Hand-over note, visit to a farm-supply dealer

The dealer serves spraying contractors and co-operatives who work small, wet or steep plots. Tractors bog down there, and knapsack crews are slow and hard to find. He wants an eight-rotor crop-spraying drone for his catalogue and will take 200 a year.

What it must do:
- Carry 25 L of spray. Put out at least 4 L/min at 3 bar over a strip at least 5 m wide, with no dripping after shut-off.
- Fly for at least 8 minutes on one battery, even if the tank stays full. Steady hover with a full tank may draw no more than 7.7 kW.
- Use the battery that the contractors already own: 51.8 V, 28 Ah, 9 kg, a block of 82 x 222 x 258 mm with a handle on one end. A socket block, 110 x 38 mm, stands 40 mm out of one broad face. They change it in gloves, without tools, and it must not go in the wrong way up.
- Ride on a pickup floor of 1.4 x 1.6 m, under a cover 0.8 m high. Packing up must need no tools.
- Weigh no more than 35 kg without battery and liquid, so that two people can lift it.
- Take a level touchdown at 1 m/s with a full tank.
- Live with pesticide, liquid fertiliser, dust and strong sun, and be hosed down every evening.

Price: the dealer pays at most 7,000 dollars, without batteries and hand-held radio.

We are an ordinary maker of small machines and drones. We have machining, sheet and tube work, printing, welding, an electronics bench and assembly. Outside firms supply castings, forgings, composites, plastic and rubber mouldings, springs, gears, circuit boards, harnesses and coatings.

---

**Lifting 25 litres on one battery**

I start with mass. I budget 23.5 kg for the dry aircraft and 9 kg for the battery. Metal tubes and castings could push that 32.5 kg to about 36.6 kg, so I size for the worse figure: 61.6 kg with 25 L, or 604 N. That is 75 N a rotor.

The 7.7 kW limit sets the propeller. At 75 N, a disc of 813 mm diameter needs 590 W of ideal power, so eight need 4.7 kW. If 61% of the battery's power reaches the air, hover draws 7.7 kW. A 762 mm propeller would draw 8.2 kW. Four stacked pairs would make a smaller aircraft, but a stacked pair can need up to 1.4 times the ideal power of two separate rotors, so I keep eight discs side by side. Neighbouring shafts stand 845 and 859 mm apart, which leaves 32 mm between the closest tips.

Each rotor turns at about 3,000 rpm in hover. With 87% from controller and motor, 962 W gives 2.7 N m. A direct-drive motor of 100 rpm/V with a 20 mm stator is rated at 2.5 N m. Once about 5 L have been sprayed, that small excess would be gone, but with a tank that stays full it would last the whole flight. So I take a 24 mm stator: 2.5 x 24 / 20 = 3 N m, a tenth more than hover needs, as the 2.7 rests on assumed efficiency and speed. It adds about 68 g a motor, 0.54 kg in all. Hover power has nothing spare, so the arms are carbon tube, at 112 g each instead of 194 in aluminium, which saves 0.65 kg. The controllers are set to 55 A, which holds the peak at 5 N m. That gives about 140 N, so total thrust is 1.85 times the weight. A gearbox would add mass and wear for a torque that the motor has.

At 4,300 rpm a 79 g blade pulls 0.079 kg x 0.17 m x (450 rad/s)² = 2.7 kN. Beside the root's eye that is 2,700 N / 168 mm² = 16 MPa; creep and fatigue in hot, wet nylon still have to be worked out and spin-tested. With 3,200 blades a year, moulding in glass-filled nylon pays. Each root swings on a steel bush inside a moulded-in brass eye, so the blades fold along the arm.

**Eight arms on a pickup floor**

Eight separate radial arms would need eight root joints on the body. I use four 40 mm square beams on the diagonals instead. Each ends in a Y, 550 mm out, that carries two round arms splayed 42° each side. Only these eight round arms fold. On each side of the aircraft two of them lie next to each other, one turned 102° and the other 90°. Measured over the spray booms, the packed length is 2 x (506 + 193) = 1,398 mm; the width is about 1.2 m.

At top thrust I take 150 N a motor. The fold sits 566 mm from the motor and sees 85 N m. A plain hinge pin would rattle under that, so a collar on a coarse 48 x 3 square thread draws two butt faces together. The 8 mm pin has 0.1 mm of play in the lugs and carries nothing while the butt faces stay shut. At top thrust that takes over 85 N m / 0.023 m = 3.7 kN of pull; whether a hand can tighten the collar to that has to be worked out. A spring plunger holds the arm when folded.

The arm is 40 x 1 mm tube. At the sleeve's screw holes the nominal stress is 74 N m / 1,010 mm³ = 73 MPa, with no help from the sleeve. Carbon wrapped with plies along and around the tube bears several times that. The clamp screws at the motor get only 1 N m, so that they don't crush the thin wall. A beam carries two motors: 300 N x 0.787 m gives about 95 MPa at its outer dowel hole. It is 6061, which yields near 240 MPa. The hole's edge sees up to three times the 95, so its fatigue life must be calculated before release. Carbon beams would be lighter still, but the aircraft stays inside the lifting limit without them, and the price aim decides for aluminium.

The beams sit in milled blocks between two laser-cut 2 mm plates, 48 mm apart. Each beam's outer dowel has a round hole in the plates and its inner one a slot, so that small errors in their spacing don't stop assembly. Knuckles and leg joints have bores at odd angles, and the motor mounts are thin-walled boxes. At 800 to 1,600 a year of each I have them investment cast in A356, with the screw holes drilled afterwards.

**Tank, battery and ground in one stack**

The tank sits low in the middle, so the balance hardly shifts as it empties. It is rotationally moulded in polyethylene: no seam, good resistance to the chemicals, and a mould that 200 a year can pay for. A blow mould would cost too much at that number. The bottom slopes to one outlet. Four ears lie on saddles on two cross rails, and their bolts run through moulded tunnels, so no bolt pierces a wetted wall.

A channel in the tank takes the battery on edge from the rear. Flared sheet guides catch it, and only the right one has a slot for the socket block, so it enters one way up. It meets its plug as it slides home. One ball lock pin stands behind it.

The legs lean 31° outward to a 700 mm square of skid joints. Touching down at 1 m/s they give about 25 mm, so the ground pushes with six times the weight, about 900 N a leg. Taken at the skid joint, one leg alone sees 900 N x 0.288 m = 260 N m, or 420 MPa in 25 x 1.5 mm tube. That rules out 6061 and leads to 7075, which yields near 500 MPa.

**Spreading the liquid**

A boom across the whole aircraft would need its own folds. I hang a short two-nozzle fork under each motor, set across the line of flight; it folds with the arm. The outermost nozzles are 2.37 m apart. Sixteen 110° tips at 0.3 L/min pass 4.8 L/min at 3 bar, and two bought diaphragm pumps deliver 5 L/min. Every nozzle has an anti-drip valve. Hoses step down from 12 mm at the pumps' inlets to 8 mm along legs and beams and 6 mm at the nozzles.

Hover takes about 150 A. Two heavy leads run from the battery plug to a distribution board in a sealed case between the plates. From there the motor leads run inside beam, knuckle and arm. They lie coiled in the arm tube with 57 mm of slack, of which the fold takes 40. The satellite antenna stands on a mast on one beam.

**Putting it together and opening it again**

Tank fittings and pumps come first, then rails, legs and skids. The lower plate goes on with the battery bay and board, then the beams and the upper plate. The epoxy in the leg joints cures only after the deck is bolted down, so the gear settles to the deck. Arms, motors and forks follow, then electronics and covers, and the propellers last. For fuses and plugs, two screws free the canopy and eight the hatch; the frame stays bolted.

**Check against the brief**

- 25 L: the tank should hold about 30 L to the brim; to be tested by filling.
- 4 L/min at 3 bar: to be tested. The ratings give 4.8, before losses in hoses and valves.
- 5 m strip: to be tested. At 1.5 m height the fans span 6.7 m on paper, before wind and rotor wash.
- No dripping: to be tested with the bought valves.
- 7.7 kW in hover: to be tested; the calculation lands on the limit with nothing spare. If it draws more, tubes and castings must lose weight.
- 8 minutes: to be tested. 80% of 1.45 kWh at 7.7 kW gives 9.0. The same flight, with the tank kept full, must show that the motors stay cool enough.
- The owners' battery: not shown. The bay leaves 0.5 mm beside and above the 82 x 222 mm pack, but the sockets' places and the groove for the keeper's rib are assumed and must be measured on owners' packs. No tools, one way up: met, as a hand-pulled pin holds it and the left guide stops the 40 mm block. In gloves: to be tested, on the lock pin's 22 mm knob.
- 1.4 x 1.6 x 0.8 m, packed without tools: met, about 1.2 x 1.4 x 0.7.
- 35 kg: met, 23.5 budgeted and about 27.6 at worst.
- 1 m/s touchdown: missed until the feet are softer. 420 MPa against 500 is a thin margin in the legs, and their cast sockets see about 137 MPa, which is high for A356. The feet stand 33 mm beyond the skid joints and add to it, while skids and rails should relieve the leg. Thicker, softer feet must give 14 mm themselves, which with 25 x 740 / 900 = 21 mm from the legs makes 35: 61.6 x 1² / 0.035 + 2 x 604 = 2,970 N, or 740 N a leg, takes the tube down to about 350 MPa and the sockets to about 113. The skid joints clear the floor by only 2 mm, so such feet also need higher skids on shorter legs. Their height, breadth and rubber have to be worked out by trial, as a tall, soft block rolls over sideways.
- Chemicals, dust, sun and hosing: to be tested. The tank is polyethylene, the covers ASA, the controllers potted and the board sealed, but the motors are open to cooling air. Only the canopy shields the flight controller, the power module that feeds it and the air unit with the control receiver. Water in them could bring the aircraft down or cut off the radio, its only remote stop, so all three are sealed types to IP67. That covers immersion but not jets, so they need a jet rating too. Epoxy, anodising and paint part the carbon arms from the aluminium that holds them; where wet fertiliser gets through, the aluminium will corrode, so the tubes need glass plies at their seats, which the model lacks.
- 7,000 dollars: not costed. Sawn tube, flat plates, repeated castings and bought motor parts and pumps serve it; the carbon arms work against it.

I know the weak spots. The collars depend on a firm hand. A loose one could let an arm fold in flight, so each needs a catch that snaps in only at full tightness, with a switch that blocks arming until then. That need is missed: how the catch finds full tightness as thread and cone wear, and how the switch is sealed and wired through the arm, have to be worked out. The model that follows has neither this catch and switch nor the softer feet, and both hold up its release. I allow an unlocked arm 12 mm of droop, which brings a folded nozzle close to the tank, so folded arms need a rest for the ride, not drawn yet. The leg tubes are bonded, so a bent leg is a slow repair. There is one battery and no backup in flight, so the flight controller is set to keep inside a fence clear of people and to land by itself at 20% charge. It sees only the battery's voltage, so the voltage that marks 20% in hover must first be measured.

design.py (build123d, millimetres) builds the pieces and their assembly, and ends with product, the parts list, where each made piece names the folder of its shop programs. Its other words: bodies: what moves as one, the first standing still; joins: how the copies of a body hold; joints: a tree, each at 0 in the pose drawn; stops: copies that meet at the end of a range; cables: drawn only; order: each copy with the way it comes from, and how far; show: about six seconds of the product at work; beside: lies by the product; carries: the load of its use; yearly: how many are made in a year; spec: the ratings, loads, sizes and flows of such a product; drives: what moves each axis; tools: tool points with their payload; balances: it walks, flies, swims or balances. Part 1 of 4:

FILE: design.py
"""Eight-rotor crop sprayer: four beams with Y knuckles, eight folding arms, a 25 L tank and sixteen nozzles."""
import functools
import math

from build123d import *


# ---- Layout
ARM_Z = 576  # beam and arm axes over the floor
KNUCKLE_R = 550  # from the middle to each Y
SPLAY = 42  # between a beam and each of its arms
ARM_REACH = 642  # from the Y to the motor axis
CAST_FILLET = 1  # in the castings' inside corners
GLUE_PLAY, SEAT_PLAY = 0.25, 0.4  # across machined seats; across seats for raw tube that are cast or square
LEAD_IN = 0.8

PLATE_T, PLATE_HALF, PLATE_CORNER = 2, 209.5, 158
FRAME_GAP = 48  # between the plates
LOWER_Z, UPPER_Z = ARM_Z - FRAME_GAP / 2 - PLATE_T, ARM_Z + FRAME_GAP / 2  # undersides
BEAM, BEAM_WALL, BEAM_EDGE = 40, 1.5, 3
BEAM_FROM, BEAM_TO = 125, 528
BLOCK_RS = (140, 240)  # along a beam
BLOCK_W, BLOCK_T, BLOCK_BOLT_Y = 64, 12, 26
DOWEL_D, DOWEL_L = 6, 10  # ISO 2338; one above and one below each block key it to the plates
DOWEL_SLOT = (8, 6.2)  # in each plate a beam's outer dowel has a reamed hole, and its inner one this slot along the beam
PRESSED, SLIDING = -0.02, 0.03  # a reamed hole against its pin
POST, POST_X, POST_R = 10, 120, 120  # the inner posts keep the upper plate from buckling
POST_Y = 205
WINDOW_R, WINDOW_GROMMET = 120, (16, 12, 20, 2)  # signal leads pass the upper plate here: hole, bore, flange and its thickness
CASE_HALF, CASE_WALL, CASE_RIM, CASE_CORNER, CASE_PLAY = 94, 2, 7, 8, 0.5  # the sealed case round the distribution board
HATCH_HALF, HATCH_SCREW_R, GASKET_T, GASKET_W = 108, 110, 3, 6  # its hatch lies on the upper plate and squeezes the foam by a third
ENTRY_SLOT, ENTRY_Z, ENTRY_LIP, ENTRY_OVER = (38, 12), 16, 2, 3  # split grommets; the slot passes an XT60 plug
MAIN_GROMMET, SMALL_GROMMET, SMALL_ENTRY_X = (12, 8, 16, 2), (12, 4, 16, 2), 28
CLINCH_HOLE, RIVET_HOLE = 5.4, 3.3
RELIEF = [(144, -66), (186, -108), (186, 108), (144, 66)]  # lightening windows
GROMMET_AT, DECK_GROMMET = (64, 178), (30, 24, 35, 2)
BODY_TEE_AT = (145, -40)

# ---- Canopy and skirt
SKIN = 2
PANEL_L, PANEL_H, PANEL_DEEP, PANEL_DRAFT, PANEL_CORNER, PANEL_EDGE = 344, 61, 10, 4, 9, 5
CANOPY_TRIM = 12  # what is cut off under the formed rim
PANEL_Y = POST_Y + POST / 2 + SKIN
CAMERA_D = 16
CANOPY_RIM, CANOPY_TOP = 603, 688
CANOPY_POST_YS, CANOPY_POST_D = (-36, 76), 10
CANOPY_STEPS = [-0.3, -0.15, 0, 0.2, 0.45, 0.7, 1, 1.3, 1.6, 1.9, 2.2, 2.5, 2.8, 3.1, 3.35, 3.6, 3.85, 4.1, 4.35, 4.6, 4.85, 5.1, 5.35, 5.6, 5.9, 6.2, 6.5, 6.8, 7.1, 7.4, 7.7, 8]  # where its sections lie between the rings
CANOPY_RINGS = [  # right half, from nose to tail: rim, lip, shoulder, deck, foot of the hump, flank, ridge, valley
    [(x, y, CANOPY_RIM) for x, y in ((45, -220), (145, -220), (180, -220), (220, -180), (220, -145), (219, -60), (219, 70), (219, 96), (219, 110), (219, 126), (219, 148), (219, 180), (180, 220), (145, 220), (45, 220))],
    [(45, -219, 616), (145, -219, 616), (179, -219, 616), (219, -179, 616), (219, -145, 616), (218, -60, 614), (218, 70, 614), (218, 96, 614), (217, 110, 626), (217, 126, 628), (217, 148, 628), (217, 179, 628), (179, 218, 628), (145, 218, 628), (45, 218, 628)],
    [(45, -215, 631), (143, -215, 631), (176, -214, 631), (213, -175, 631), (213, -143, 631), (214, -60, 623), (214, 70, 623), (214, 96, 623), (213, 110, 652), (213, 126, 653), (213, 148, 653), (213, 176, 652), (176, 214, 650), (143, 214, 650), (45, 214, 650)],
    [(43, -196, 634), (132, -194, 634), (160, -188, 634), (190, -155, 634), (193, -128, 633), (194, -52, 625), (194, 66, 625), (192, 96, 625), (192, 110, 654), (192, 126, 655), (192, 147, 655), (188, 172, 654), (160, 199, 654), (128, 201, 654), (43, 201, 654)],
    [(40, -168, 636), (108, -162, 636), (132, -148, 635), (154, -124, 634), (162, -100, 632), (165, -40, 630), (163, 60, 630), (158, 94, 631), (156, 109, 655), (155, 124, 656), (153, 143, 656), (147, 164, 656), (128, 182, 656), (100, 186, 656), (40, 188, 656)],
    [(32, -112, 662), (72, -106, 664), (87, -96, 664), (100, -79, 664), (106, -60, 664), (109, -20, 664), (109, 55, 664), (107, 85, 664), (105, 100, 664), (103, 112, 664), (99, 128, 664), (93, 142, 664), (83, 152, 663), (66, 157, 662), (30, 160, 661)],
    [(25, -74, 686), (52, -69, 692), (65, -61, 696), (75, -48, 698), (80, -34, 699), (82, -6, 700), (82, 50, 700), (81, 75, 700), (80, 87, 699), (78, 98, 698), (75, 108, 697), (70, 117, 696), (62, 124, 694), (50, 128, 691), (24, 130, 686)],
    [(18, -60, 688), (37, -57, 690), (46, -50, 692), (52, -40, 695), (55, -28, 696), (56, 0, 697), (56, 48, 697), (56, 70, 697), (55, 81, 696), (54, 91, 695), (52, 99, 694), (49, 106, 693), (44, 111, 691), (36, 114, 689), (17, 115, 688)],
    [(x, y, CANOPY_TOP) for x, y in ((12, -53), (24, -51), (30, -45), (33, -36), (34, -24), (35, 2), (35, 46), (35, 66), (35, 76), (34, 85), (33, 92), (31, 97), (28, 101), (23, 103), (11, 104))],
    [(x, y, CANOPY_TOP) for x, y in ((7, -46), (13, -45), (17, -41), (19, -33), (20, -22), (20, 3), (20, 45), (20, 63), (20, 72), (20, 80), (19, 86), (18, 90), (16, 93), (13, 95), (6, 96))],
]

# ---- Knuckle and fold; the hinge is of the collar type
KNUCKLE_W, KNUCKLE_BACK, KNUCKLE_NOSE, BRANCH_D, BRANCH_L = 46, 75, 8, 45, 52
KNUCKLE_BOLT_XS = (-62, -36)
SPIGOT_SEAT, SPIGOT_BORE, STUB_SPIGOT, SLEEVE_SPIGOT = 38, 32, 30, 54
FOLD_X, FOLD_D = 76, 45.4  # hinge plane from the Y; the collar's thread passes over this diameter
INNER_FOLD, OUTER_FOLD = 102, 90  # on each side the inner arm folds first and further, and the outer one lies beside it
PIN_D, PIN_L, PIN_OFFSET, PIN_PLAY = 8, 28, 11, 0.1  # ISO 2338; pressed in the tongue, and free in the lugs, so that the locked joint doesn't load it
TONGUE, TONGUE_PLAY, TONGUE_FILLET, HINGE_EYE = 16, 0.1, 4.2, 8  # the eye: metal round the pin's axis
LUG_CHAMFER, LUG_POCKET, LUG_POCKET_X, BUTT_TO, FOLD_RELIEF = 3, 8.4, -0.8, 6.8, 18
SLOT_FROM, SLOT_TO, SLOT_DEEP, SLOT_CORNER = -18, 19, 19, 3.2  # takes the tongue's tail and the leads; its outer wall stops the folded arm
CABLE_WAY, CABLE_WAY_X, STUB_HEAD, SLEEVE_HEAD = 15, -8, 17, 21
LATCH_D, LATCH_L, LATCH_PIN, LATCH_TRAVEL = 6, 15, 4.8, 4.9  # a spring plunger in the tail springs out in front of the stub when the arm is folded
LATCH_R, LATCH_PLAY, TAIL_R = 13, 0.2, 5
LOCK_THREAD, LOCK_PITCH, THREAD_FROM, THREAD_TO, SLEEVE_L = 48, 3, -9, -19, 23  # the thread is on the stub, the cone on the sleeve
THREAD_GROOVE, THREAD_TURNS, THREAD_ROOT, THREAD_CLEAR, FLANK_PLAY = 1.6, 5, 45.5, 48.2, 0.03  # a square thread, which bears dirt and daily use; the play is that of its loaded flank
COLLAR_D, COLLAR_L, COLLAR_FROM, COLLAR_TRAVEL = 53, 48.5, -20, 39
COLLAR_THREAD_L, COLLAR_RELIEF, COLLAR_BORE, COLLAR_LIP = 11, 48.4, 45.8, 40.4
CORD, CORD_SLOT = 2, 2.65  # O-rings and their grooves
LOCK_RING, LOCK_GROOVE, LOCK_RING_Z = 40, 43.3, 45.6  # its friction on the tube keeps the collar from shaking loose
STUB_SCREW_X, SLEEVE_SCREW_X = 40, 147  # from the Y; the sleeve's screws also stop the freed collar
TUBE_D, TUBE_WALL, TUBE_PAST = 40, 1, 46  # it ends this far past the motor axis
TUBE_LEAD_L, TUBE_LEAD_ANGLE, TUBE_LEAD_EDGE = 1.5, 18, 0.2  # ISO 3601-2 lead-ins with rounded edges: outside the inner end for the lock ring, inside the outer end for the lamp's
TUBE_FROM = FOLD_X + SLEEVE_L
TIE_X, BEAM_TIE_R = 370, 400
COIL_FROM, COIL_L, COIL_R, COIL_TURNS = 175, 420, 12, 3  # the leads lie in a loose coil in the tube: 57 of slack, of which the fold takes 40

# ---- Motor mount, about the point where motor and arm axes cross
BOX_FROM, BOX_TO, BOX_W, BOX_LOW, BOX_HIGH, BOX_WALL, BOX_CORNER = -78, 44, 56, 23, 46, 2.5, 8
SADDLE_L, SADDLE_BAND, SADDLE_WALL, SPLIT = 84, 16, 3, 1
CLAMP_SCREWS = [(x, y) for x in (-34, 34) for y in (-26, 26)]
MOTOR_SCREWS = [(x, y) for x in (-12, 12) for y in (-32, 32)]
LID_SCREWS = [(-72, -22), (-72, 22)]
BOSS_D, EAR_T, LID_T = 10, 8, 2
LEAD_X, LEAD_HOLE, PEG_X, PEG_D, DRAIN_X, DRAIN_D = 22, 18, -22, 6, -52, 3
LID_GROMMET = (12, 8, 16, 2)
LAMP_RING, LAMP_GROOVE, LAMP_RING_Z = 34, 34.8, -5.5
ESC_FROM, ESC_TO, ESC_W, ESC_H = -66, -6, 44, 18  # it leaves the bay under the lid's grommet free
PHASE_PLUG, PHASE_Y, PHASE_Z = (20, 8), -8, 28  # MR60
STEM_D, STEM_WALL, STEM_L, STEM_TOP = 18, 1.5, 110, -25
SOCKET_D, SOCKET_LOW, STEM_SCREW_Z = 25, -45, -36

# ---- Motor, from the underside of its base
MOTOR_Z = BOX_HIGH + LID_T
MOTOR_D, BASE_T, TOWER_D, TOWER_H, TOWER_BORE = 89, 5, 30, 35, 21
STATOR_D, STATOR_Z, STATOR_H, SLOTS, POLES, AIR_GAP, END_TURNS = 81, 10, 24, 36, 42, 0.5, 3.5
SHAFT_D, BEARING_D, BEARING_W, BEARING_ZS = 12, 24, 6, (2, 29)  # 6901, sealed, with C3 play
SHAFT_PLAY, SEAT_GRIP = 0.01, 0.02  # the shaft slides into the inner rings; the outer rings are pressed in with retaining compound
BELL_SEAT, BELL_GRIP = 12.5, 0.03
END_SCREW, END_GAP = 5, 0.5  # it clamps washer, inner rings, spacer and bell together; the shaft ends short of the washer
SPACER_D, SPACER_COLLAR, CENTRING_D, CENTRING_H = 15, 20.4, 28, 1.8  # the collar centres the spacer in the tower; the base's spigot stands in the lid
RING_BORE, RING_LOW, RING_HIGH = 86, 6.5, 40.5
BELL_LOW, BELL_BOSS, BELL_TOP, PILOT_D, PILOT_H = 38.5, 36.5, 44, 15, 3
POCKET_R, POCKET_D, POCKET_ANGLES = 30, 17, (0, 40, 140, 180, 220, 320)  # lightening holes of the base; the phases come up through the outboard one
VENT_D, INLET_R, OUTLET_R = 12, 36, 31  # cooling air comes in beside the lid and leaves through the bell

# ---- Propeller
PROP_D, PIVOT_X = 813, 34  # blades are paired by weight to 0.1 g, and each rotor is balanced with putty in its bell
HUB_W, HUB_END, HUB_ARM, HUB_POST, HUB_CORNER, HUB_PLATE_T = 30, 10, 9.5, 29, 4, 4
HUB_SCREWS = [(x, y) for x in (-9, 9) for y in (-9, 9)]  # set with thread locker
ROOT_D, ROOT_T, ROOT_L, PIVOT_D, BLADE_RANGE = 36, 9, 22, 6, 96.8
CORE_W, CORE_R, CORE_PITCH, CORE_TO, CORE_TOP = 3, 12, 6, 42, 0.5  # the root is cored from below, and its ribs run with the pull
LINER_D, LINER_WAIST, LINER_GROOVE = 14, 12.6, 3  # a knurled brass eye, moulded into the root
BUSH_D, BUSH_BORE, BUSH_SUNK, BUSH_PLAY, ROOT_PLAY = 10, 6.1, 1.5, 0.05, 0.1  # the screw is drawn tight on the bush, and the blade swings on it
WASHER_D, WASHER_BORE, WASHER_T = 20, 10.5, 1  # nylon
WAVE_D, WAVE_BORE, WAVE_T, WAVE_GAP = 16, 10.2, 0.2, 0.8  # the wave spring, 1.2 high when free, presses washers and root together
BUSH_L = WAVE_GAP + ROOT_T + 2 * WASHER_T
HUB_H = HUB_ARM + BUSH_L
BLADE_ROWS = [  # from the pivot: leading edge, trailing edge, thickness, edge land, pitch angle
    (ROOT_L, ROOT_D / 2, -ROOT_D / 2, ROOT_T, ROOT_T, 0), (50, 19, -24, 5.5, 4, 8), (82, 22, -36, 4.4, 1.2, 16), (122, 24, -42, 4.2, 1, 16), (170, 23, -39, 4, 1, 13.5),
    (220, 20, -33, 3.6, 1, 11.5), (270, 17, -26, 3.1, 1, 10), (312, 13, -19, 2.6, 1, 8.5), (346, 9, -13, 2.1, 1, 7.5), (PROP_D / 2 - PIVOT_X, 3, -9, 1.6, 1, 7)]
AEROFOIL = [(0, 0), (0.08, 0.6), (0.3, 1), (0.6, 0.75), (1, 0)]  # share of chord, share of height

# ---- Spray fork, from the underside of its crotch
BOOM_FLOOR, BOOM_BOSS, BOOM_WALL, BOOM_DRAFT, BOOM_SCREW_Z = 3, 30, 2.5, 1.5, 12
NOZZLE_X, EYE_D, EYE_LOW, EYE_HIGH = 157, 18, -29, -17
NOZZLE_THREAD, NOZZLE_SHANK, NOZZLE_PORT = 12, 18, 23
BAYONET_D, BAYONET_SPAN, BAYONET_Z, BAYONET_PLAY = 3, 17, -39.5, 0.4  # the lugs of a quarter-turn cap
BOOM_UNDER = [(0, 0), (22, 0), (82, -13), (88, -19), (102, -22), (110, -19), (144, EYE_LOW), (NOZZLE_X, EYE_LOW)]
BOOM_OVER = [(0, 14), (22, 14), (144, EYE_HIGH - 1), (NOZZLE_X, EYE_HIGH - 1)]
BOOM_WIDE, BOOM_SLIM = 20, 15
BOOM_BAYS = [(13, 48), (50, 92), (94, 120), (122, 154)]  # cored from below
TEE_T, TEE_RISE, TEE_REACH = 14, 11, 22

# ---- Landing gear
FOOT_XY, SKID_Z, LEG_TILT = 350, 18, 31
LEG_D, LEG_WALL, SKID_WALL, LEG_FROM, LEG_L = 25, 1.5, 1.2, 20, 580
RAIL_D, RAIL_WALL, RAIL_Z, RAIL_GAP = 18, 1.5, 304, 20
SLEEVE_D, LEG_PLAY, SCREW_SPAN, RAIL_SCREW_SPAN = 32, 0.35, 35, 30
SKID_OUT, FOOT_D, FOOT_L, FOOT_STRETCH = 42, 36, 26, 0.8
SOCKET_DEPTH, SOCKET_BAR, SOCKET_WEB = 40, 8, 4
TILT = math.radians(LEG_TILT)
FOOT_R = FOOT_XY * math.sqrt(2)
RAIL_T = (RAIL_Z - SKID_Z) / math.cos(TILT)  # along a leg
RAIL_XY = (FOOT_R - RAIL_T * math.sin(TILT)) / math.sqrt(2)
TEE_ANGLE = math.degrees(math.acos(math.sin(TILT) / math.sqrt(2)))
TEE_TURN = math.degrees(math.atan(1 / math.cos(TILT)))  # of a tee's plane about its leg
LEG_SCREW_TS = (44, RAIL_T, LEG_FROM + LEG_L - 22)  # skid tee, rail tee, socket
RAIL_SCREW_T = 36
SADDLE_X, SADDLE_W, SADDLE_D, SADDLE_UP = 110, 16, 28, 15

# ---- Tank
TANK_WALL, TANK_EDGE, TANK_BLEND = 3, 10, 4
TANK_ROWS = [(80, 28, 28), (110, 60, 48), (292, 228, 152), (378, 223, 152), (450, 211, 122)]  # height, half width, half depth
NECK_W, NECK_TOP = 124, 478
NECK_SIDE = [(-92, 420), (-132, 302), (-335, 438), (-330, NECK_TOP), (-205, NECK_TOP)]
FILLER_Y, FILLER_D, FILLER_TOP, FILLER_PITCH, CAP_D, CAP_H = -272, 88, 503, 4, 97, 22
SPOUT_D, SPOUT_LOW, SPOUT_PITCH, OUTLET_Z = 36, 64, 3, 55
FILLER_HOLE, SPOUT_HOLE, WELD_FLANGE = 80, 30, 2  # spin-welded fittings
EAR_FROM, EAR_TO, EAR_H, EAR_OUT, EAR_FLAT, EAR_ROOT = 84, 168, 30, 248, 34, (125, 412)  # the tank lies on its rails by these wedges
EAR_TIP_W, EAR_TAPER_FROM = 40, 160  # each ear narrows toward its tip, out of the way of a folded arm's nozzle
EAR_Z = RAIL_Z + SADDLE_UP
TUNNEL_EDGE, TUNNEL_FILLET = 0.5, 2.5  # outside and inside the tank
TUNNEL_D, EAR_SLEEVE, LARGE_WASHER = 10.6, 10, (15, 5.3, 1)  # each bolt runs in a sleeve through a moulded tunnel, so no wetted wall is pierced; ISO 7093
TANK_STEP = [(402, 222), (416, 213)]  # height and half width, where the sides step in
SUMP_W, SUMP_L, SUMP_LOW, SUMP_HIGH = 92, 132, 100, 170
LEDGE_W, LEDGE_Z, LEDGE_Y, DIMPLE_X, DIMPLE_Z, DIMPLE_D = 116, 262, 154, 37, 280, 8  # the pad for a radar, with its two marks
CREASE_R, CREASE_DEEP, CREASE_ZS = 12, 2.5, (150, 240)  # stiffens the front of the cone
BAY_W, BAY_FRONT, BAY_FLOOR = 100, -80, 299  # channel for the flight pack
PUMP_Z, PUMP_SCREWS = 196, [(x, y) for x in (-20, 20) for y in (-31, 31)]
PUMP_BOSS_D, PUMP_BOSS_H, PUMP_BOSS_THREAD = 22, 8, 7  # blind bosses, spin-welded on the unbroken wall
PUMP_AXIS, PUMP_PORT_X, PUMP_PORT_Y = 28, 34, 38
PUMP_INLET, PUMP_OUTLET = ((PUMP_PORT_X, y, PUMP_AXIS) for y in (PUMP_PORT_Y, -PUMP_PORT_Y))  # its check valves pass only this way
METER_X, METER_STEM, SUCTION_X, SUCTION_REACH = 78, 34, 120, 22  # all the liquid passes the meter before a tee parts it
FLOAT_Z, FLOAT_THREAD, FLOAT_PITCH, FLOAT_HOLE, FLOAT_BOSS = 150, 16, 2, 22, 15

# ---- Battery and its bay
PACK_T, PACK_W, PACK_H, PACK_HEAD, PACK_SEAM = 82, 222, 258, 30, 196
PACK_GROOVE, PACK_GROOVE_L, PACK_RIB_Y = (12, 2), 223, 98
PACK_PLUG_W, PACK_PLUG_H, PACK_PLUG_OUT, PACK_PLUG_Z = 110, 38, 40, 234
PLUG_X, PLUG_UP, PLUG_PITCH, PLUG_DEEP, PLUG_GRIP = 62, 33, 16, 14, 0.04  # the pack mates with its plug as it slides home
PLUG_DS, PLUG_BODY, PLUG_SCREW = (10, 8), (22, 42, 19.5), 13
SPARE_PACKS = [(-524, -47, 0), (442, 32, 180)]
RADIO_AT = (20, -425)
# The bay is a riveted box: two guides hang from the lower plate, and their floor is bolted on the rear rail. Sizes run from the middle of the pack's foot
GUIDE_T, GUIDE_BEND, BAY_PLAY = 1.5, 1.5, 0.5
PACK_FRONT, PACK_Z = -55, RAIL_Z + RAIL_D / 2 + GUIDE_T + PACK_W / 2
GUIDE_X, GUIDE_HIGH = PACK_T / 2 + BAY_PLAY, LOWER_Z - PACK_Z
GUIDE_FROM, GUIDE_TO, GUIDE_TOP, GUIDE_TOP_TO, MOUTH_HIGH = -3, 273, 22, 211, 116
FLARE_L, FLARE_ANGLE, RAMP_L, RAMP_ANGLE = 20, 25, 18, 30  # the mouth takes a pack that comes 8 aside, low or high
GUIDE_WINDOWS, BLOCK_SLOT = {-1: (22, 240), 1: (22, 150)}, 116  # only the right guide passes the socket block, so the pack goes in one way up
GUIDE_SCREW_X, GUIDE_SCREW_YS, WINDOW_HALF = 55, (15, 195), 92
TAB_LOW, TAB_HIGH, TAB_OUT = 10, 55, 36
FLOOR_FLANGE, FLOOR_TO, FLOOR_STOP, FLOOR_WINDOW, FLOOR_RIVETS, FLOOR_RIVET_Z = 12.5, 266, 18, (34, 220), (20, 135, 250), 8
WING_X, WING_OUT, WING_W = 60, 67, 23
KEEPER_W, KEEPER_L, KEEPER_NOSE, KEEPER_RAMP, KEEPER_WALL, KEEPER_SCREWS = 22, 255, 8, (30, 7), 2, (195, 235)
STOP_D, STOP_GRIP, STOP_Z, STOP_Y = 8, 86.5, 90, PACK_H + 4.5  # a ball lock pin behind the pack
STOP_HOLE, STOP_SLOT = STOP_D + 0.3, 2  # a hole in one guide and an upright slot in the other, so their heights needn't agree

# ---- Electrics
BOARD, BOARD_T, BOARD_CORNER, BOARD_HOLE, STANDOFF_H = 110, 2, 6, 46, 10
BOARD_Z = LOWER_Z + STANDOFF_H
XT60_Y, XT60_PIN, XT30_Y, XT30_PIN, SOCKET_X, MAIN_PAD, MAIN_HOLE = 11, 3.6, 31, 2.5, 44, 14, 5.5
XT30_PLACES = [(0, XT30_Y), (90, -XT30_Y), (270, -XT30_Y)]  # right pump, left pump, power module
CONTROLLER, POWER_MODULE, RECEIVER = (72, 46, 17), (54, 38, 13), (46, 30, 12)
POWER_MODULE_Y, RECEIVER_Y = -72, 52
AERIAL_AT, AERIAL_D, AERIAL_L, AERIAL_THREAD = (104, 192), 10, 80, 6  # two whips hang under the rear of the lower plate
MAIN_LEAD, ARM_LEAD, CLIP_BAND, CLIP_REACH = 8, 4.5, 1.2, 12
MAST_R, MAST_D, MAST_WALL, MAST_L, MAST_GROMMET = 332, 8, 1.5, 82, (5, 3, 8, 1.5)
MAST_FOOT_D, MAST_FOOT_T, MAST_FOOT_H, MAST_BOSS, MAST_SCREW_Z, RIVET_X = 40, 3, 14, 14, 9, 15
ANTENNA_D = 57

UP = (Align.CENTER, Align.CENTER, Align.MIN)
DOWN = (Align.CENTER, Align.CENTER, Align.MAX)
PITCH = {3: 0.5, 4: 0.7, 5: 0.8, 6: 1}
CLEAR = {3: 3.4, 4: 4.5, 5: 5.5, 6: 6.6}


# ---------------------------------------------------------------- features
def hole(at, along, d, depth, **more):
    return {"at": list(at), "along": list(along), "d": d, "depth": depth, **more}


def tapped(at, along, m, thread, pitch=None):
    step = pitch or PITCH[m]
    return hole(at, along, round(m - step, 2), thread + 3 * step + 0.3 * m, tap=m, tap_depth=thread, **({"pitch": pitch} if pitch else {}))


def reamed(at, along, d, fit, depth):
    return hole(at, along, d - 0.2, depth, ream=d + fit)


def cross_screw(centre, way, span, bore):
    """A screw across a sleeve: clear in the wall that `way` points to, tapped in the other."""
    centre, way = Vector(centre), Vector(way)
    return [hole(centre + way * span / 2, -way, CLEAR[4], span / 2), tapped(centre - way * span / 2, way, 4, (span - bore) / 2 + 2)]


def cross_hole(centre, way, span, d=4.1):
    return hole(Vector(centre) + Vector(way) * span / 2, -Vector(way), d, span + 3)


def drill(holes):
    for h in holes:
        with Locations(Plane(Vector(h["at"]) - Vector(h["along"]) * 0.5, z_dir=h["along"])):
            Cylinder(h.get("ream", h["d"]) / 2, h["depth"] + 0.5 - (0 if "ream" in h else 0.3 * h["d"]), align=UP, mode=Mode.SUBTRACT)
            if "tap" in h:
                Cylinder(h["tap"] / 2, h["tap_depth"] + 0.5, align=UP, mode=Mode.SUBTRACT)


def rod(start, way, d, length, mode=Mode.ADD):
    with Locations(Plane(start, z_dir=way)):
        Cylinder(d / 2, length, align=UP, mode=mode)


def lead_in(mouth, way, d, size=LEAD_IN):
    with Locations(Plane(mouth, z_dir=way)):
        Cone(d / 2 + size, d / 2, size, align=UP, mode=Mode.SUBTRACT)


def outline(points, plane=Plane.XY, corner=0):
    with BuildSketch(plane) as sketch:
        with BuildLine():
            Polyline(*points, close=True)
        make_face()
        if corner:
            fillet(sketch.vertices(), corner)
    return sketch.sketch


def turned(profile, holes=()):
    with BuildPart() as part:
        revolve(outline(profile, Plane.XZ), Axis.Z)
        drill(holes)
    return part.part


def groove(r, d, z):
    """An O-ring's groove in a rising profile."""
    return [(r, z - CORD_SLOT / 2), (d / 2, z - CORD_SLOT / 2), (d / 2, z + CORD_SLOT / 2), (r, z + CORD_SLOT / 2)]


def tube(d, wall, length, holes=()):
    with BuildPart() as part:
        with BuildSketch():
            Circle(d / 2)
            Circle(d / 2 - wall, mode=Mode.SUBTRACT)
        extrude(amount=length)
        drill(holes)
    return part.part


def creases(part, inner_only=False):
    """The edges where two faces meet at an angle."""
    sides = {}
    for face in part.faces():
        for edge in face.edges():
            sides.setdefault(edge, []).append(face.normal_at(edge @ 0.43))
    sharp = {edge: (n[0] - n[1]).normalized() for edge, n in sides.items() if len(n) == 2 and n[0].get_angle(n[1]) > 2}
    return [edge for edge, across in sharp.items() if not inner_only or part.is_inside(edge @ 0.43 + across * 0.05)]


def heading(angle):
    return Vector(math.cos(math.radians(angle)), math.sin(math.radians(angle)), 0)


def round_four(points):
    return [(x * c - y * s, x * s + y * c) for c, s in ((1, 0), (0, 1), (-1, 0), (0, -1)) for x, y in points]


def octagon(half, corner=None):
    corner = corner or half * math.tan(math.radians(22.5))
    return round_four([(half, -corner), (half, corner)])


# ---------------------------------------------------------------- centre frame
FRAME_BOLTS = round_four([((r - y) / math.sqrt(2), (r + y) / math.sqrt(2)) for r in BLOCK_RS for y in (-BLOCK_BOLT_Y, BLOCK_BOLT_Y)])
POSTS = round_four([(-POST_X, -POST_Y), (POST_X, -POST_Y), (POST_R, 0)])
WINDOWS = round_four([(WINDOW_R / math.sqrt(2),) * 2])
STANDOFFS = round_four([(BOARD_HOLE * math.sqrt(2), 0)])
GUIDE_SCREWS = [(s * GUIDE_SCREW_X, PACK_FRONT + y) for s in (1, -1) for y in GUIDE_SCREW_YS]
KEEPER_BOLTS = [(0, PACK_FRONT + y) for y in KEEPER_SCREWS]
AERIALS = [(s * AERIAL_AT[0], AERIAL_AT[1]) for s in (1, -1)]
HATCH_SCREWS = [tuple(heading(22.5 + 45 * k) * HATCH_SCREW_R)[:2] for k in range(8)]
DOWELS = round_four([(r / math.sqrt(2),) * 2 for r in BLOCK_RS])
INNER_DOWELS, OUTER_DOWELS = DOWELS[::2], DOWELS[1::2]
GROMMETS = [(s * GROMMET_AT[0], GROMMET_AT[1]) for s in (1, -1)]
BODY_TEES = [(s * BODY_TEE_AT[0], BODY_TEE_AT[1]) for s in (1, -1)]
UPPER_HOLES = [reamed((x, y, PLATE_T), (0, 0, -1), DOWEL_D, SLIDING, PLATE_T + 4) for x, y in OUTER_DOWELS]
LOWER_HOLES = [*UPPER_HOLES, *(hole((x, y, PLATE_T), (0, 0, -1), 4.2, PLATE_T + 3) for x, y in STANDOFFS)]


def frame_plate(rounds, windows=(), holes=()):
    with BuildPart() as plate:
        extrude(outline(octagon(PLATE_HALF, PLATE_CORNER), corner=10), PLATE_T)
        with BuildSketch():
            for places, d in [(FRAME_BOLTS, CLEAR[5]), (POSTS, CLEAR[3]), *rounds]:
                with Locations(*places):
                    Circle(d / 2)
            for x, y in INNER_DOWELS:
                with Locations((x, y)):
                    SlotOverall(*DOWEL_SLOT, rotation=math.degrees(math.atan2(y, x)))
            for window in windows:
                add(outline(window, corner=8))
        extrude(amount=PLATE_T, mode=Mode.SUBTRACT)
        drill(holes)
    return plate.part


def make_lower_plate(drilled=True):
    return frame_plate([(GUIDE_SCREWS + BODY_TEES + KEEPER_BOLTS, CLEAR[4]), (GROMMETS, DECK_GROMMET[0]), (AERIALS, AERIAL_THREAD + 0.4)], holes=LOWER_HOLES if drilled else ())


def make_upper_plate(drilled=True):
    corners = round_four(RELIEF)
    return frame_plate([(WINDOWS, WINDOW_GROMMET[0]), (HATCH_SCREWS, CLINCH_HOLE)], [octagon(CASE_HALF + CASE_PLAY), *(corners[k:k + 4] for k in range(0, 16, 4))], UPPER_HOLES if drilled else ())


def make_hatch():
    with BuildPart() as hatch:
        with BuildSketch():
            add(outline(octagon(HATCH_HALF), corner=CASE_CORNER))
            with Locations(*HATCH_SCREWS, *[(0, y) for y in CANOPY_POST_YS]):
                Circle(CLEAR[4] / 2, mode=Mode.SUBTRACT)
        extrude(amount=PLATE_T)
    return hatch.part


def case_outline(inset):
    return outline(octagon(CASE_HALF - inset), corner=CASE_CORNER - inset / 2)


def on_case(turn, x, z):
    """A place on the inside of the case's wall, looking out."""
    return Rot(0, 0, turn) * Plane((CASE_HALF - CASE_WALL, x, z), x_dir=(0, 1, 0), z_dir=(1, 0, 0)).location


LEAD_UP = MAIN_LEAD / 2 + CLIP_BAND
ARM_ENTRIES = [on_case(45 + 90 * k, 0, ENTRY_Z) for k in range(4)]
MAIN_ENTRIES = [on_case(90, s * (POST / 2 + LEAD_UP), FRAME_GAP / 2 + CLIP_REACH) for s in (1, -1)]  # plus, minus
SMALL_ENTRIES = [on_case(turn, s * SMALL_ENTRY_X, ENTRY_Z) for turn, s in ((90, -1), (90, 1), (270, 1))]  # right pump, left pump, power module


def make_board_case():
    """A ring that is bonded on the lower plate; its upper rim carries the gasket."""
    with BuildPart() as case:
        extrude(case_outline(0), FRAME_GAP)
        extrude(case_outline(CASE_RIM), FRAME_GAP, mode=Mode.SUBTRACT)
        extrude(Plane.XY.offset(CASE_WALL) * case_outline(CASE_WALL), FRAME_GAP - 2 * CASE_WALL, mode=Mode.SUBTRACT)
        with BuildSketch(*[Plane(p) for p in ARM_ENTRIES]):
            SlotOverall(*ENTRY_SLOT)
        extrude(amount=CASE_WALL, mode=Mode.SUBTRACT)
        with Locations(*MAIN_ENTRIES, *SMALL_ENTRIES):
            Cylinder(MAIN_GROMMET[0] / 2, CASE_WALL, align=UP, mode=Mode.SUBTRACT)
    return case.part


def make_hatch_gasket():
    with BuildPart() as gasket:
        edge = (CASE_RIM - GASKET_W) / 2
        extrude(case_outline(edge), GASKET_T)
        extrude(case_outline(edge + GASKET_W), GASKET_T, mode=Mode.SUBTRACT)
    return gasket.part


BLOCK_HOLES = [*(cross_hole((x, 0, BLOCK_T / 2), (0, 1, 0), FRAME_GAP, CLEAR[5]) for x in (-BLOCK_BOLT_Y, BLOCK_BOLT_Y)),
               *(reamed((0, s * FRAME_GAP / 2, BLOCK_T / 2), (0, -s, 0), DOWEL_D, fit, 9) for s, fit in ((1, PRESSED), (-1, SLIDING)))]


def make_root_block():
    """The beam runs through it along z."""
    with BuildPart() as block:
        with BuildSketch():
            RectangleRounded(BLOCK_W, FRAME_GAP, 1)
            RectangleRounded(BEAM + SEAT_PLAY, BEAM + SEAT_PLAY, BEAM_EDGE + SEAT_PLAY / 2, mode=Mode.SUBTRACT)
        extrude(amount=BLOCK_T)
        chamfer(block.faces().sort_by(Axis.Z)[-1].inner_wires()[0].edges(), LEAD_IN)
        drill(BLOCK_HOLES)
    return block.part


BEAM_HOLES = [*(hole((r, 0, BEAM / 2), (0, 0, -1), DOWEL_D + 0.1, 5) for r in BLOCK_RS), *(cross_hole((KNUCKLE_R + x, 0, 0), (0, 0, 1), BEAM) for x in KNUCKLE_BOLT_XS)]
MAST_HOLES = [hole((MAST_R + x, 0, BEAM / 2), (0, 0, -1), d, 5) for x, d in ((-RIVET_X, RIVET_HOLE), (0, MAST_GROMMET[0]), (RIVET_X, RIVET_HOLE))]


def make_beam(holes=BEAM_HOLES):
    with BuildPart() as beam:
        with BuildSketch(Plane.YZ.offset(BEAM_FROM)):
            RectangleRounded(BEAM, BEAM, BEAM_EDGE)
            RectangleRounded(BEAM - 2 * BEAM_WALL, BEAM - 2 * BEAM_WALL, BEAM_EDGE - BEAM_WALL, mode=Mode.SUBTRACT)
        extrude(amount=BEAM_TO - BEAM_FROM)
        drill(holes)
    return beam.part


def make_antenna_beam():
    return make_beam(BEAM_HOLES + MAST_HOLES)


POST_HOLES = [tapped((0, 0, 0), (0, 0, 1), 3, 8), tapped((0, 0, FRAME_GAP), (0, 0, -1), 3, 8), tapped((0, -POST / 2, FRAME_GAP / 2), (0, 1, 0), 4, POST + 1.5)]


def make_spacer_post():
    with BuildPart() as post:
        Box(POST, POST, FRAME_GAP, align=UP)
        drill(POST_HOLES)
    return post.part


# ---------------------------------------------------------------- canopy and skirt
def blend(points, t, closed):
    """The point at t on the smooth (quadratic) curve that the polygon guides."""
    n, k = len(points), min(int(t), len(points) - (1 if closed else 3))
    a, b, c = (points[(k + i) % n] for i in range(3))
    start = a if k == 0 and not closed else (a + b) / 2
    end = c if k == n - 3 and not closed else (b + c) / 2
    f = t - k
    return start * (1 - f) ** 2 + b * (2 * f * (1 - f)) + end * f**2


CANOPY_NET = [[Vector(p) for p in ring] + [Vector(-x, y, z) for x, y, z in ring[::-1]] for ring in CANOPY_RINGS]


@functools.cache
def canopy_rib(u):
    return [blend(ring, u % len(ring), True) for ring in CANOPY_NET]


def canopy_ring(v, inset, z=None):
    points = []
    for k in range(3 * len(CANOPY_NET[0])):
        here = blend(canopy_rib(k / 3), v, False)
        normal = (blend(canopy_rib(k / 3 + 0.01), v, False) - here).cross(blend(canopy_rib(k / 3), v + 0.01, False) - here).normalized()
        x, y, high = here - normal * inset
        points.append(Vector(x, y, high if z is None else z))
    return Wire([Edge.make_spline(points, periodic=True, parameters=list(range(len(points) + 1)))])


@functools.cache
def canopy_body(inset=0):
    ends = {CANOPY_STEPS[0]: CANOPY_RIM - CANOPY_TRIM, CANOPY_STEPS[-1]: CANOPY_TOP - inset}
    return Solid.make_loft([canopy_ring(v, inset, ends.get(v)) for v in CANOPY_STEPS])


CANOPY_HOLES = [hole((0, y, CANOPY_TOP), (0, 0, -1), 5, SKIN + 4) for y in CANOPY_POST_YS]


def make_canopy():
    with BuildPart() as canopy:
        add(canopy_body())
        split(bisect_by=Plane.XY.offset(CANOPY_RIM))
        add(canopy_body(SKIN), mode=Mode.SUBTRACT)
        drill(CANOPY_HOLES)
    return canopy.part


CANOPY_POST_L = CANOPY_TOP - SKIN - UPPER_Z - 2 * PLATE_T
CANOPY_POST_PROFILE = [(0, 0), (CANOPY_POST_D / 2 - 0.5, 0), (CANOPY_POST_D / 2, 0.5), (CANOPY_POST_D / 2, CANOPY_POST_L - 0.5), (CANOPY_POST_D / 2 - 0.5, CANOPY_POST_L), (0, CANOPY_POST_L)]
CANOPY_POST_HOLES = [tapped((0, 0, 0), (0, 0, 1), 4, 10), tapped((0, 0, CANOPY_POST_L), (0, 0, -1), 4, 10)]


def make_canopy_post():
    return turned(CANOPY_POST_PROFILE, CANOPY_POST_HOLES)


def panel_body(inset, deep):
    """A shallow tray whose face lies on z = 0."""
    with BuildPart() as body:
        with BuildSketch(Plane.XY.offset(-inset)):
            RectangleRounded(PANEL_L - 2 * inset, PANEL_H - 2 * inset, PANEL_CORNER - inset)
        extrude(amount=inset - deep, taper=-PANEL_DRAFT)
        fillet(body.faces().sort_by(Axis.Z)[-1].edges(), PANEL_EDGE - inset)
    return body.part


PANEL_HOLES = [hole((x, 0, 0), (0, 0, -1), 5, SKIN + 4) for x in (-POST_X, POST_X)]
CAMERA_HOLE = hole((0, 0, 0), (0, 0, -1), CAMERA_D + 0.5, SKIN + 8)


def make_skirt_panel(holes=PANEL_HOLES):
    with BuildPart() as panel:
        add(panel_body(0, PANEL_DEEP))
        add(panel_body(SKIN, PANEL_DEEP + 1), mode=Mode.SUBTRACT)
        drill(holes)
    return panel.part


def make_nose_panel():
    return make_skirt_panel([*PANEL_HOLES, CAMERA_HOLE])


# ---------------------------------------------------------------- knuckle and fold
KNUCKLE_HOLES = [*(cross_hole((x, 0, 0), (0, 0, 1), KNUCKLE_W) for x in KNUCKLE_BOLT_XS),
                 *(cross_hole(heading(s * SPLAY) * STUB_SCREW_X, (0, 0, 1), KNUCKLE_W, CLEAR[4]) for s in (-1, 1))]


def knuckle_cores(past=0):
    """The beam's socket, and the seats of the two stubs."""
    with BuildPart() as square:
        for size, to in ((BEAM + 2 * GLUE_PLAY, BEAM_TO - KNUCKLE_R), (BEAM - 2 * BEAM_WALL, 4)):
            with BuildSketch(Plane.YZ.offset(to)):
                RectangleRounded(size, size, BEAM_EDGE)
            extrude(amount=-(KNUCKLE_BACK + to))
        with BuildSketch(Plane.YZ.offset(-KNUCKLE_BACK)) as mouth:
            RectangleRounded(BEAM + 2 * (GLUE_PLAY + LEAD_IN), BEAM + 2 * (GLUE_PLAY + LEAD_IN), BEAM_EDGE + LEAD_IN)
        extrude(amount=LEAD_IN, taper=45)
        extrude(mouth.sketch, -past - 1)
    cores = [square.part]
    for s in (-1, 1):
        seat, bottom = SPIGOT_SEAT / 2 + 0.1, BRANCH_L - STUB_SPIGOT - 0.5
        pin = turned([(0, 0), (seat - 2, 0), (seat - 2, bottom), (seat, bottom), (seat, BRANCH_L - 0.8), (seat + 0.8, BRANCH_L), (seat + 0.8, BRANCH_L + past + 1), (0, BRANCH_L + past + 1)])
        cores.append(Plane((0, 0, 0), z_dir=heading(s * SPLAY)) * pin)
    return cores


def make_knuckle(drilled=True):
    with BuildPart() as knuckle:
        with BuildSketch(Plane.YZ.offset(KNUCKLE_NOSE)):
            RectangleRounded(KNUCKLE_W, KNUCKLE_W, 6)
        extrude(amount=-KNUCKLE_BACK - KNUCKLE_NOSE)
        fillet(knuckle.faces().sort_by(Axis.X)[-1].edges(), 4)
        for s in (-1, 1):
            rod(heading(s * SPLAY) * -6, heading(s * SPLAY), BRANCH_D, BRANCH_L + 6)
        fillet(creases(knuckle.part, True), CAST_FILLET)
        with Locations(*[heading(s * SPLAY) * STUB_SCREW_X for s in (-1, 1)]):
            Cylinder(BOSS_D / 2, KNUCKLE_W)  # flat seats for the screws' heads
        add(knuckle_cores(), mode=Mode.SUBTRACT)
        drill(KNUCKLE_HOLES if drilled else ())
    return knuckle.part


LAND_R, SPIGOT_R = FOLD_D / 2, (SPIGOT_SEAT - GLUE_PLAY) / 2
STUB_SEAT, LUG_FROM, SLOT_HALF = BRANCH_L - FOLD_X, PIN_OFFSET - HINGE_EYE, TONGUE / 2 + TONGUE_PLAY
STUB_BACK, SLEEVE_BACK, TAIL_TOP = STUB_SEAT - STUB_SPIGOT, -SLEEVE_L - SLEEVE_SPIGOT, LATCH_R + TAIL_R


def spigot(back, shoulder):
    return [(SPIGOT_R - LEAD_IN, back), (SPIGOT_R, back + LEAD_IN), (SPIGOT_R, shoulder)]


def spigot_bore(back, head):
    return [(0, -head), (SPIGOT_BORE / 2, -head), (SPIGOT_BORE / 2, back + LEAD_IN), (SPIGOT_BORE / 2 + LEAD_IN, back)]


def spigot_screws(z):
    return [tapped((0, s * SPIGOT_R, z), (0, -s, 0), 4, 5) for s in (1, -1)]


STUB_REAR = [*spigot(STUB_BACK, STUB_SEAT), (BRANCH_D / 2, STUB_SEAT), (BRANCH_D / 2, THREAD_TO), (LOCK_THREAD / 2, THREAD_TO + (LOCK_THREAD - BRANCH_D) / 2)]
STUB_FRONT = [(LOCK_THREAD / 2, THREAD_FROM - (LOCK_THREAD - FOLD_D) / 2), (LAND_R, THREAD_FROM), (LAND_R, HINGE_EYE - LUG_CHAMFER), (LAND_R - LUG_CHAMFER, HINGE_EYE)]
STUB_HOLES = [cross_hole((PIN_OFFSET, 0, 0), (0, 1, 0), FOLD_D, PIN_D + PIN_PLAY), *spigot_screws(STUB_SCREW_X - FOLD_X)]
SLEEVE_OUTSIDE = [*spigot(SLEEVE_BACK, -SLEEVE_L), (TUBE_D / 2, -SLEEVE_L), (LAND_R, LAND_R - TUBE_D / 2 - SLEEVE_L), (LAND_R, TAIL_TOP)]
SLEEVE_HOLES = spigot_screws(FOLD_X - SLEEVE_SCREW_X)


STUB_THREAD_AT = THREAD_TO - LOCK_PITCH
COLLAR_THREAD_AT = STUB_THREAD_AT - COLLAR_FROM + THREAD_GROOVE - FLANK_PLAY - LOCK_PITCH


def square_thread(inner, outer, start):
    """Cuts the groove between two diameters; its lower flank begins at `start`, toward +x."""
    with BuildPart(mode=Mode.PRIVATE) as turn:
        with BuildLine():
            Helix(LOCK_PITCH, LOCK_PITCH, inner / 2, (0, 0, start))
        with BuildSketch(Plane.XZ):
            with Locations((inner / 2, start)):
                Rectangle((outer - inner) / 2, THREAD_GROOVE, align=(Align.MIN, Align.MIN))
        sweep(is_frenet=True)
    for k in range(THREAD_TURNS):
        add(Pos(0, 0, k * LOCK_PITCH) * turn.part, mode=Mode.SUBTRACT)


def slot_outline():
    with BuildSketch() as slot:
        with Locations(((SLOT_FROM + SLOT_TO) / 2, 0)):
            RectangleRounded(SLOT_TO - SLOT_FROM, 2 * SLOT_HALF, SLOT_CORNER)
    return slot.sketch

def make_hinge_stub():
    """Axis along z, the butt face on z = 0, the pin along y; the arm folds toward +x."""
    with BuildPart() as stub:
        revolve(outline([*STUB_REAR, *STUB_FRONT, (0, HINGE_EYE), *spigot_bore(STUB_BACK, STUB_HEAD)], Plane.XZ), Axis.Z)
        square_thread(THREAD_ROOT, LOCK_THREAD + 1, STUB_THREAD_AT)
        with BuildSketch():
            Circle(FOLD_D)
            with Locations((LUG_FROM, 0)):
                Rectangle(FOLD_D, PIN_L, align=(Align.MIN, Align.CENTER), mode=Mode.SUBTRACT)
        extrude(amount=HINGE_EYE, mode=Mode.SUBTRACT)
        extrude(Plane.XY.offset(-SLOT_DEEP) * slot_outline(), SLOT_DEEP + HINGE_EYE, mode=Mode.SUBTRACT)
        with Locations((0, 0, -HINGE_EYE)):
            Box(FOLD_D, 2 * SLOT_HALF, 2 * HINGE_EYE, align=(Align.MIN, Align.CENTER, Align.MIN), mode=Mode.SUBTRACT)  # down to the stop
        mouth = [(SLOT_HALF, HINGE_EYE - LEAD_IN), (SLOT_HALF + LEAD_IN, HINGE_EYE)]
        extrude(outline(mouth + [(-y, z) for y, z in mouth[::-1]], Plane.YZ), FOLD_D, both=True, mode=Mode.SUBTRACT)
        drill(STUB_HOLES)
    return stub.part


def latch_place(fold):
    """Where the plunger stands in the tail, as (x, z): with the arm on its stop it is just clear of the stub's butt face."""
    ahead = math.degrees(math.asin((LATCH_PIN / 2 + LATCH_PLAY) / LATCH_R))
    x, z, _ = heading(180 + ahead - fold) * LATCH_R
    return PIN_OFFSET + x, z


def tongue_outline(fold):
    """Seen along the pin; the flank below the eye lies on the stub's stop at that angle."""
    lean, (x, z) = fold - 90, latch_place(fold)
    touch = Vector(PIN_OFFSET, 0) + heading(-lean) * HINGE_EYE
    foot, under = touch.X - (touch.Y + FOLD_RELIEF) * math.tan(math.radians(lean)), -FOLD_RELIEF - 2
    with BuildSketch() as tongue:
        Polygon((LUG_FROM, z + TAIL_R), (LUG_FROM, under), (LAND_R + 4, under), (LAND_R + 4, -FOLD_RELIEF), (foot, -FOLD_RELIEF), (touch.X, touch.Y), (x + TAIL_R, 0), (x + TAIL_R, z + TAIL_R), align=None)
        with Locations((PIN_OFFSET, 0)):
            Circle(HINGE_EYE)
        fillet(tongue.vertices().filter_by(lambda v: abs(v.X - x - TAIL_R) < 0.01 and 0 < v.Y < z or math.dist((v.X, v.Y), (foot, -FOLD_RELIEF)) < 0.01), TONGUE_FILLET)
        fillet(tongue.vertices().group_by(Axis.Y)[-1], TAIL_R)
    return tongue.sketch


def hinge_sleeve(fold):
    """Axis along z, the butt face on z = 0, the pin along y; its tongue points to +z."""
    with BuildPart() as sleeve:
        revolve(outline([*SLEEVE_OUTSIDE, (0, TAIL_TOP), *spigot_bore(SLEEVE_BACK, SLEEVE_HEAD)], Plane.XZ), Axis.Z)
        Cylinder(FOLD_D, TAIL_TOP, align=UP, mode=Mode.SUBTRACT)
        with BuildSketch(Plane.XY.offset(-FOLD_RELIEF)):
            with Locations((BUTT_TO, 0)):
                Rectangle(FOLD_D, 2 * FOLD_D, align=(Align.MIN, Align.CENTER))
            with Locations(*[(LUG_POCKET_X + LAND_R / 2, s * (TONGUE + LUG_POCKET) / 2) for s in (1, -1)]):
                SlotCenterToCenter(LAND_R, LUG_POCKET)
        extrude(amount=FOLD_RELIEF, mode=Mode.SUBTRACT)
        extrude(Plane.XZ * tongue_outline(fold), TONGUE / 2, both=True)
        Cylinder(LAND_R, -2 * SLEEVE_BACK, mode=Mode.INTERSECT)
        for (x, z), d in (((PIN_OFFSET, 0), PIN_D + PRESSED), (latch_place(fold), LATCH_D + SLIDING)):
            rod((x, -TONGUE / 2, z), (0, 1, 0), d, TONGUE, Mode.SUBTRACT)
        rod((CABLE_WAY_X, 0, 0), (0, 0, -1), CABLE_WAY, SLEEVE_HEAD, Mode.SUBTRACT)
        lead_in((CABLE_WAY_X, 0, 0), (0, 0, -1), CABLE_WAY)
        drill(SLEEVE_HOLES)
    return sleeve.part


def make_inner_hinge_sleeve():
    return hinge_sleeve(INNER_FOLD)


def make_outer_hinge_sleeve():
    return hinge_sleeve(OUTER_FOLD)


def make_latch_body():
    """Its rim on z = 0; the spring under the pin is left out"""
    r, floor = LATCH_D / 2, -LATCH_TRAVEL - 2.1
    return turned([(0, -LATCH_L), (r - 0.3, -LATCH_L), (r, 0.3 - LATCH_L), (r, 0), (LATCH_PIN / 2 + 0.03, 0), (LATCH_PIN / 2 + 0.03, -0.8), (r - 0.25, -0.8), (r - 0.25, floor), (2, floor), (2, 0.5 - LATCH_L), (0, 0.5 - LATCH_L)])


def make_latch_pin():
    """Pressed in by the wall of the stub's slot."""
    r, neck = LATCH_PIN / 2, -LATCH_TRAVEL - 0.8
    return turned([(0, neck - 1), (r + 0.3, neck - 1), (r + 0.3, neck), (r, neck), (r, TONGUE_PLAY - 0.5), (r - 0.5, TONGUE_PLAY), (0, TONGUE_PLAY)])


CONE_END = SLEEVE_L - COLLAR_FROM + TUBE_D / 2  # radius plus height on the 45 degree cone that draws the butt faces together
COLLAR_OUTSIDE = [(COLLAR_D / 2 - 1, 0), (COLLAR_D / 2, 1), (COLLAR_D / 2, COLLAR_L - 6.5), (COLLAR_D / 2 - 2.5, COLLAR_L)]
COLLAR_MOUTH = [(COLLAR_RELIEF / 2, 0), (COLLAR_BORE / 2, (COLLAR_RELIEF - COLLAR_BORE) / 2)]
COLLAR_CONE = [(d / 2, CONE_END - d / 2) for d in (COLLAR_BORE, COLLAR_LIP)]


def make_lock_collar():
    """Its threaded mouth on z = 0; thread and cone are greased."""
    inside = [*COLLAR_MOUTH, *groove(COLLAR_BORE / 2, COLLAR_RELIEF, COLLAR_THREAD_L + CORD_SLOT / 2), *COLLAR_CONE, *groove(COLLAR_LIP / 2, LOCK_GROOVE, LOCK_RING_Z), (COLLAR_LIP / 2, COLLAR_L)]
    with BuildPart() as collar:
        revolve(outline(COLLAR_OUTSIDE + inside[::-1], Plane.XZ), Axis.Z)
        square_thread(COLLAR_BORE - 1, THREAD_CLEAR, COLLAR_THREAD_AT)
    return collar.part


MOTOR_ON_TUBE = ARM_REACH - TUBE_FROM
TUBE_L = MOTOR_ON_TUBE + TUBE_PAST
TUBE_HOLES = [cross_hole((0, 0, SLEEVE_SCREW_X - TUBE_FROM), (0, 1, 0), TUBE_D), hole((0, TUBE_D / 2, MOTOR_ON_TUBE + LEAD_X), (0, -1, 0), LEAD_HOLE, 12),
              *(hole((0, -TUBE_D / 2, MOTOR_ON_TUBE + x), (0, 1, 0), d, 6) for x, d in ((PEG_X, PEG_D + SEAT_PLAY), (DRAIN_X, DRAIN_D)))]


def arm_tube_wall():
    r, bore = TUBE_D / 2, TUBE_D / 2 - TUBE_WALL
    deep = TUBE_LEAD_L * math.tan(math.radians(TUBE_LEAD_ANGLE))
    nose, mouth = [(r - deep, 0), (r, TUBE_LEAD_L)], [(bore + deep, TUBE_L), (bore, TUBE_L - TUBE_LEAD_L)]
    with BuildSketch(Plane.XZ) as wall:
        Polygon((bore, 0), *nose, (r, TUBE_L), *mouth, align=None)
        fillet([wall.vertices().sort_by_distance(corner)[0] for corner in nose + mouth], TUBE_LEAD_EDGE)
    return wall.sketch


def make_arm_tube():
    """Its inner end on z = 0. Both rings go in greased; the epoxy is spread in the bore, so that the spigot wipes it away from ring and collar."""
    with BuildPart() as arm:
        revolve(arm_tube_wall(), Axis.Z)
        drill(TUBE_HOLES)
    return arm.part


# ---------------------------------------------------------------- motor mount
MOUNT_HOLES = [*(tapped((x, y, SPLIT), (0, 0, 1), 4, 12) for x, y in CLAMP_SCREWS), *(hole((x, y, BOX_HIGH), (0, 0, -1), CLEAR[4], BOX_HIGH - BOX_LOW + 3) for x, y in MOTOR_SCREWS),
               *(tapped((x, y, BOX_HIGH), (0, 0, -1), 3, 8) for x, y in LID_SCREWS)]


def box_outline():
    with BuildSketch() as sketch:
        with Locations(((BOX_FROM + BOX_TO) / 2, 0)):
            RectangleRounded(BOX_TO - BOX_FROM, BOX_W, BOX_CORNER)
        for x, y in MOTOR_SCREWS:
            with Locations((x, y / 2)):
                SlotCenterToCenter(abs(y), BOSS_D, rotation=90)
        fillet(sketch.vertices().filter_by(lambda v: abs(abs(v.Y) - BOX_W / 2) < 0.01 and abs(v.X) < 20), 2)
    return sketch.sketch


def box_room():
    with BuildPart() as room:
        (boss_x, boss_y), side = (LID_SCREWS[1][0] + 4, LID_SCREWS[1][1] - 4), BOX_W / 2 - BOX_WALL
        half = [(BOX_TO - BOX_WALL, side), (boss_x, side), (boss_x, boss_y), (BOX_FROM + BOX_WALL, boss_y)]
        with BuildSketch(Plane.XY.offset(BOX_LOW + BOX_WALL)) as plan:
            Polygon(*half, *[(x, -y) for x, y in half[::-1]], align=None)
            fillet(plan.vertices().filter_by(lambda v: v.X < 0), 3)
            fillet(plan.vertices().group_by(Axis.X)[-1], BOX_CORNER - BOX_WALL)
        extrude(amount=BOX_HIGH - BOX_LOW - BOX_WALL)
        fillet(room.faces().sort_by(Axis.Z)[0].edges(), CAST_FILLET)
    return room.part


def make_motor_mount(drilled=True):
    with BuildPart() as mount:
        with BuildSketch(Plane.XY.offset(SPLIT)) as saddle:
            RectangleRounded(SADDLE_L, TUBE_D + 2 * SADDLE_WALL + 1, 2)
            RectangleRounded(SADDLE_L - 2 * SADDLE_BAND, TUBE_D + 1, 2, mode=Mode.SUBTRACT)
            for x in {x for x, _ in CLAMP_SCREWS}:
                with Locations((x, 0)):
                    SlotCenterToCenter(2 * CLAMP_SCREWS[-1][1], BOSS_D, rotation=90)
            fillet(saddle.vertices().filter_by(lambda v: abs(abs(v.X) - CLAMP_SCREWS[-1][0]) < BOSS_D / 2 + 0.01 and TUBE_D / 2 + 1 < abs(v.Y) < CLAMP_SCREWS[-1][1] - 1), 0.8)
        extrude(amount=BOX_LOW - SPLIT)
        rod((-SADDLE_L, 0, 0), (1, 0, 0), TUBE_D, 2 * SADDLE_L, Mode.SUBTRACT)
        extrude(Plane.XY.offset(BOX_LOW) * box_outline(), BOX_HIGH - BOX_LOW)
        add(box_room(), mode=Mode.SUBTRACT)
        rod((LEAD_X, 0, 0), (0, 0, 1), LEAD_HOLE, BOX_HIGH, Mode.SUBTRACT)
        drill(MOUNT_HOLES if drilled else ())
    return mount.part


CAP_HOLES = [*(hole((x, y, -SPLIT), (0, 0, -1), CLEAR[4], EAR_T + 2) for x, y in CLAMP_SCREWS), *cross_screw((0, 0, STEM_SCREW_Z), (0, -1, 0), RAIL_SCREW_SPAN, STEM_D)]


def make_mount_cap(drilled=True):
    with BuildPart() as cap:
        rod((-SADDLE_L / 2, 0, 0), (1, 0, 0), TUBE_D + 2 * SADDLE_WALL, SADDLE_L)
        with BuildSketch(Plane.XY.offset(-SPLIT)):
            for x in {x for x, _ in CLAMP_SCREWS}:
                with Locations((x, 0)):
                    SlotCenterToCenter(2 * CLAMP_SCREWS[-1][1], BOSS_D, rotation=90)
        extrude(amount=-EAR_T)
        rod((0, 0, 0), (0, 0, -1), SOCKET_D, -SOCKET_LOW)
        fin = [(-SADDLE_L / 2 + 2, -21), (-SADDLE_L / 2 + 2, -25), (-10, SOCKET_LOW + 5), (10, SOCKET_LOW + 5), (SADDLE_L / 2 - 2, -25), (SADDLE_L / 2 - 2, -21)]
        extrude(outline(fin, Plane.XZ), SADDLE_WALL / 2, both=True)
        with BuildSketch(Plane.XZ):
            with Locations((0, STEM_SCREW_Z / 2)):
                SlotCenterToCenter(-STEM_SCREW_Z, BOSS_D, rotation=90)
        extrude(amount=RAIL_SCREW_SPAN / 2, both=True)  # the stem screw's boss, run up to the saddle
        with Locations((0, 0, -SPLIT)):
            Box(2 * SADDLE_L, 2 * SADDLE_L, TUBE_D, align=UP, mode=Mode.SUBTRACT)
        rod((-SADDLE_L, 0, 0), (1, 0, 0), TUBE_D, 2 * SADDLE_L, Mode.SUBTRACT)
        fillet(creases(cap.part, True), CAST_FILLET)
        rod((PEG_X, 0, -TUBE_D / 2 - 1), (0, 0, 1), PEG_D, 4)  # keeps the motor upright on its tube
        rod((0, 0, STEM_TOP), (0, 0, -1), STEM_D + SEAT_PLAY, -SOCKET_LOW, Mode.SUBTRACT)
        lead_in((0, 0, SOCKET_LOW), (0, 0, 1), STEM_D + SEAT_PLAY)
        drill(CAP_HOLES if drilled else ())
    return cap.part


def make_mount_lid():
    with BuildPart() as lid:
        with BuildSketch():
            add(box_outline())
            for places, d in ((MOTOR_SCREWS, CLEAR[4]), (LID_SCREWS, CLEAR[3]), ([(0, 0)], CENTRING_D + 0.2), ([(POCKET_R, 0)], LID_GROMMET[0])):
                with Locations(*places):
                    Circle(d / 2, mode=Mode.SUBTRACT)
        extrude(amount=LID_T)
    return lid.part
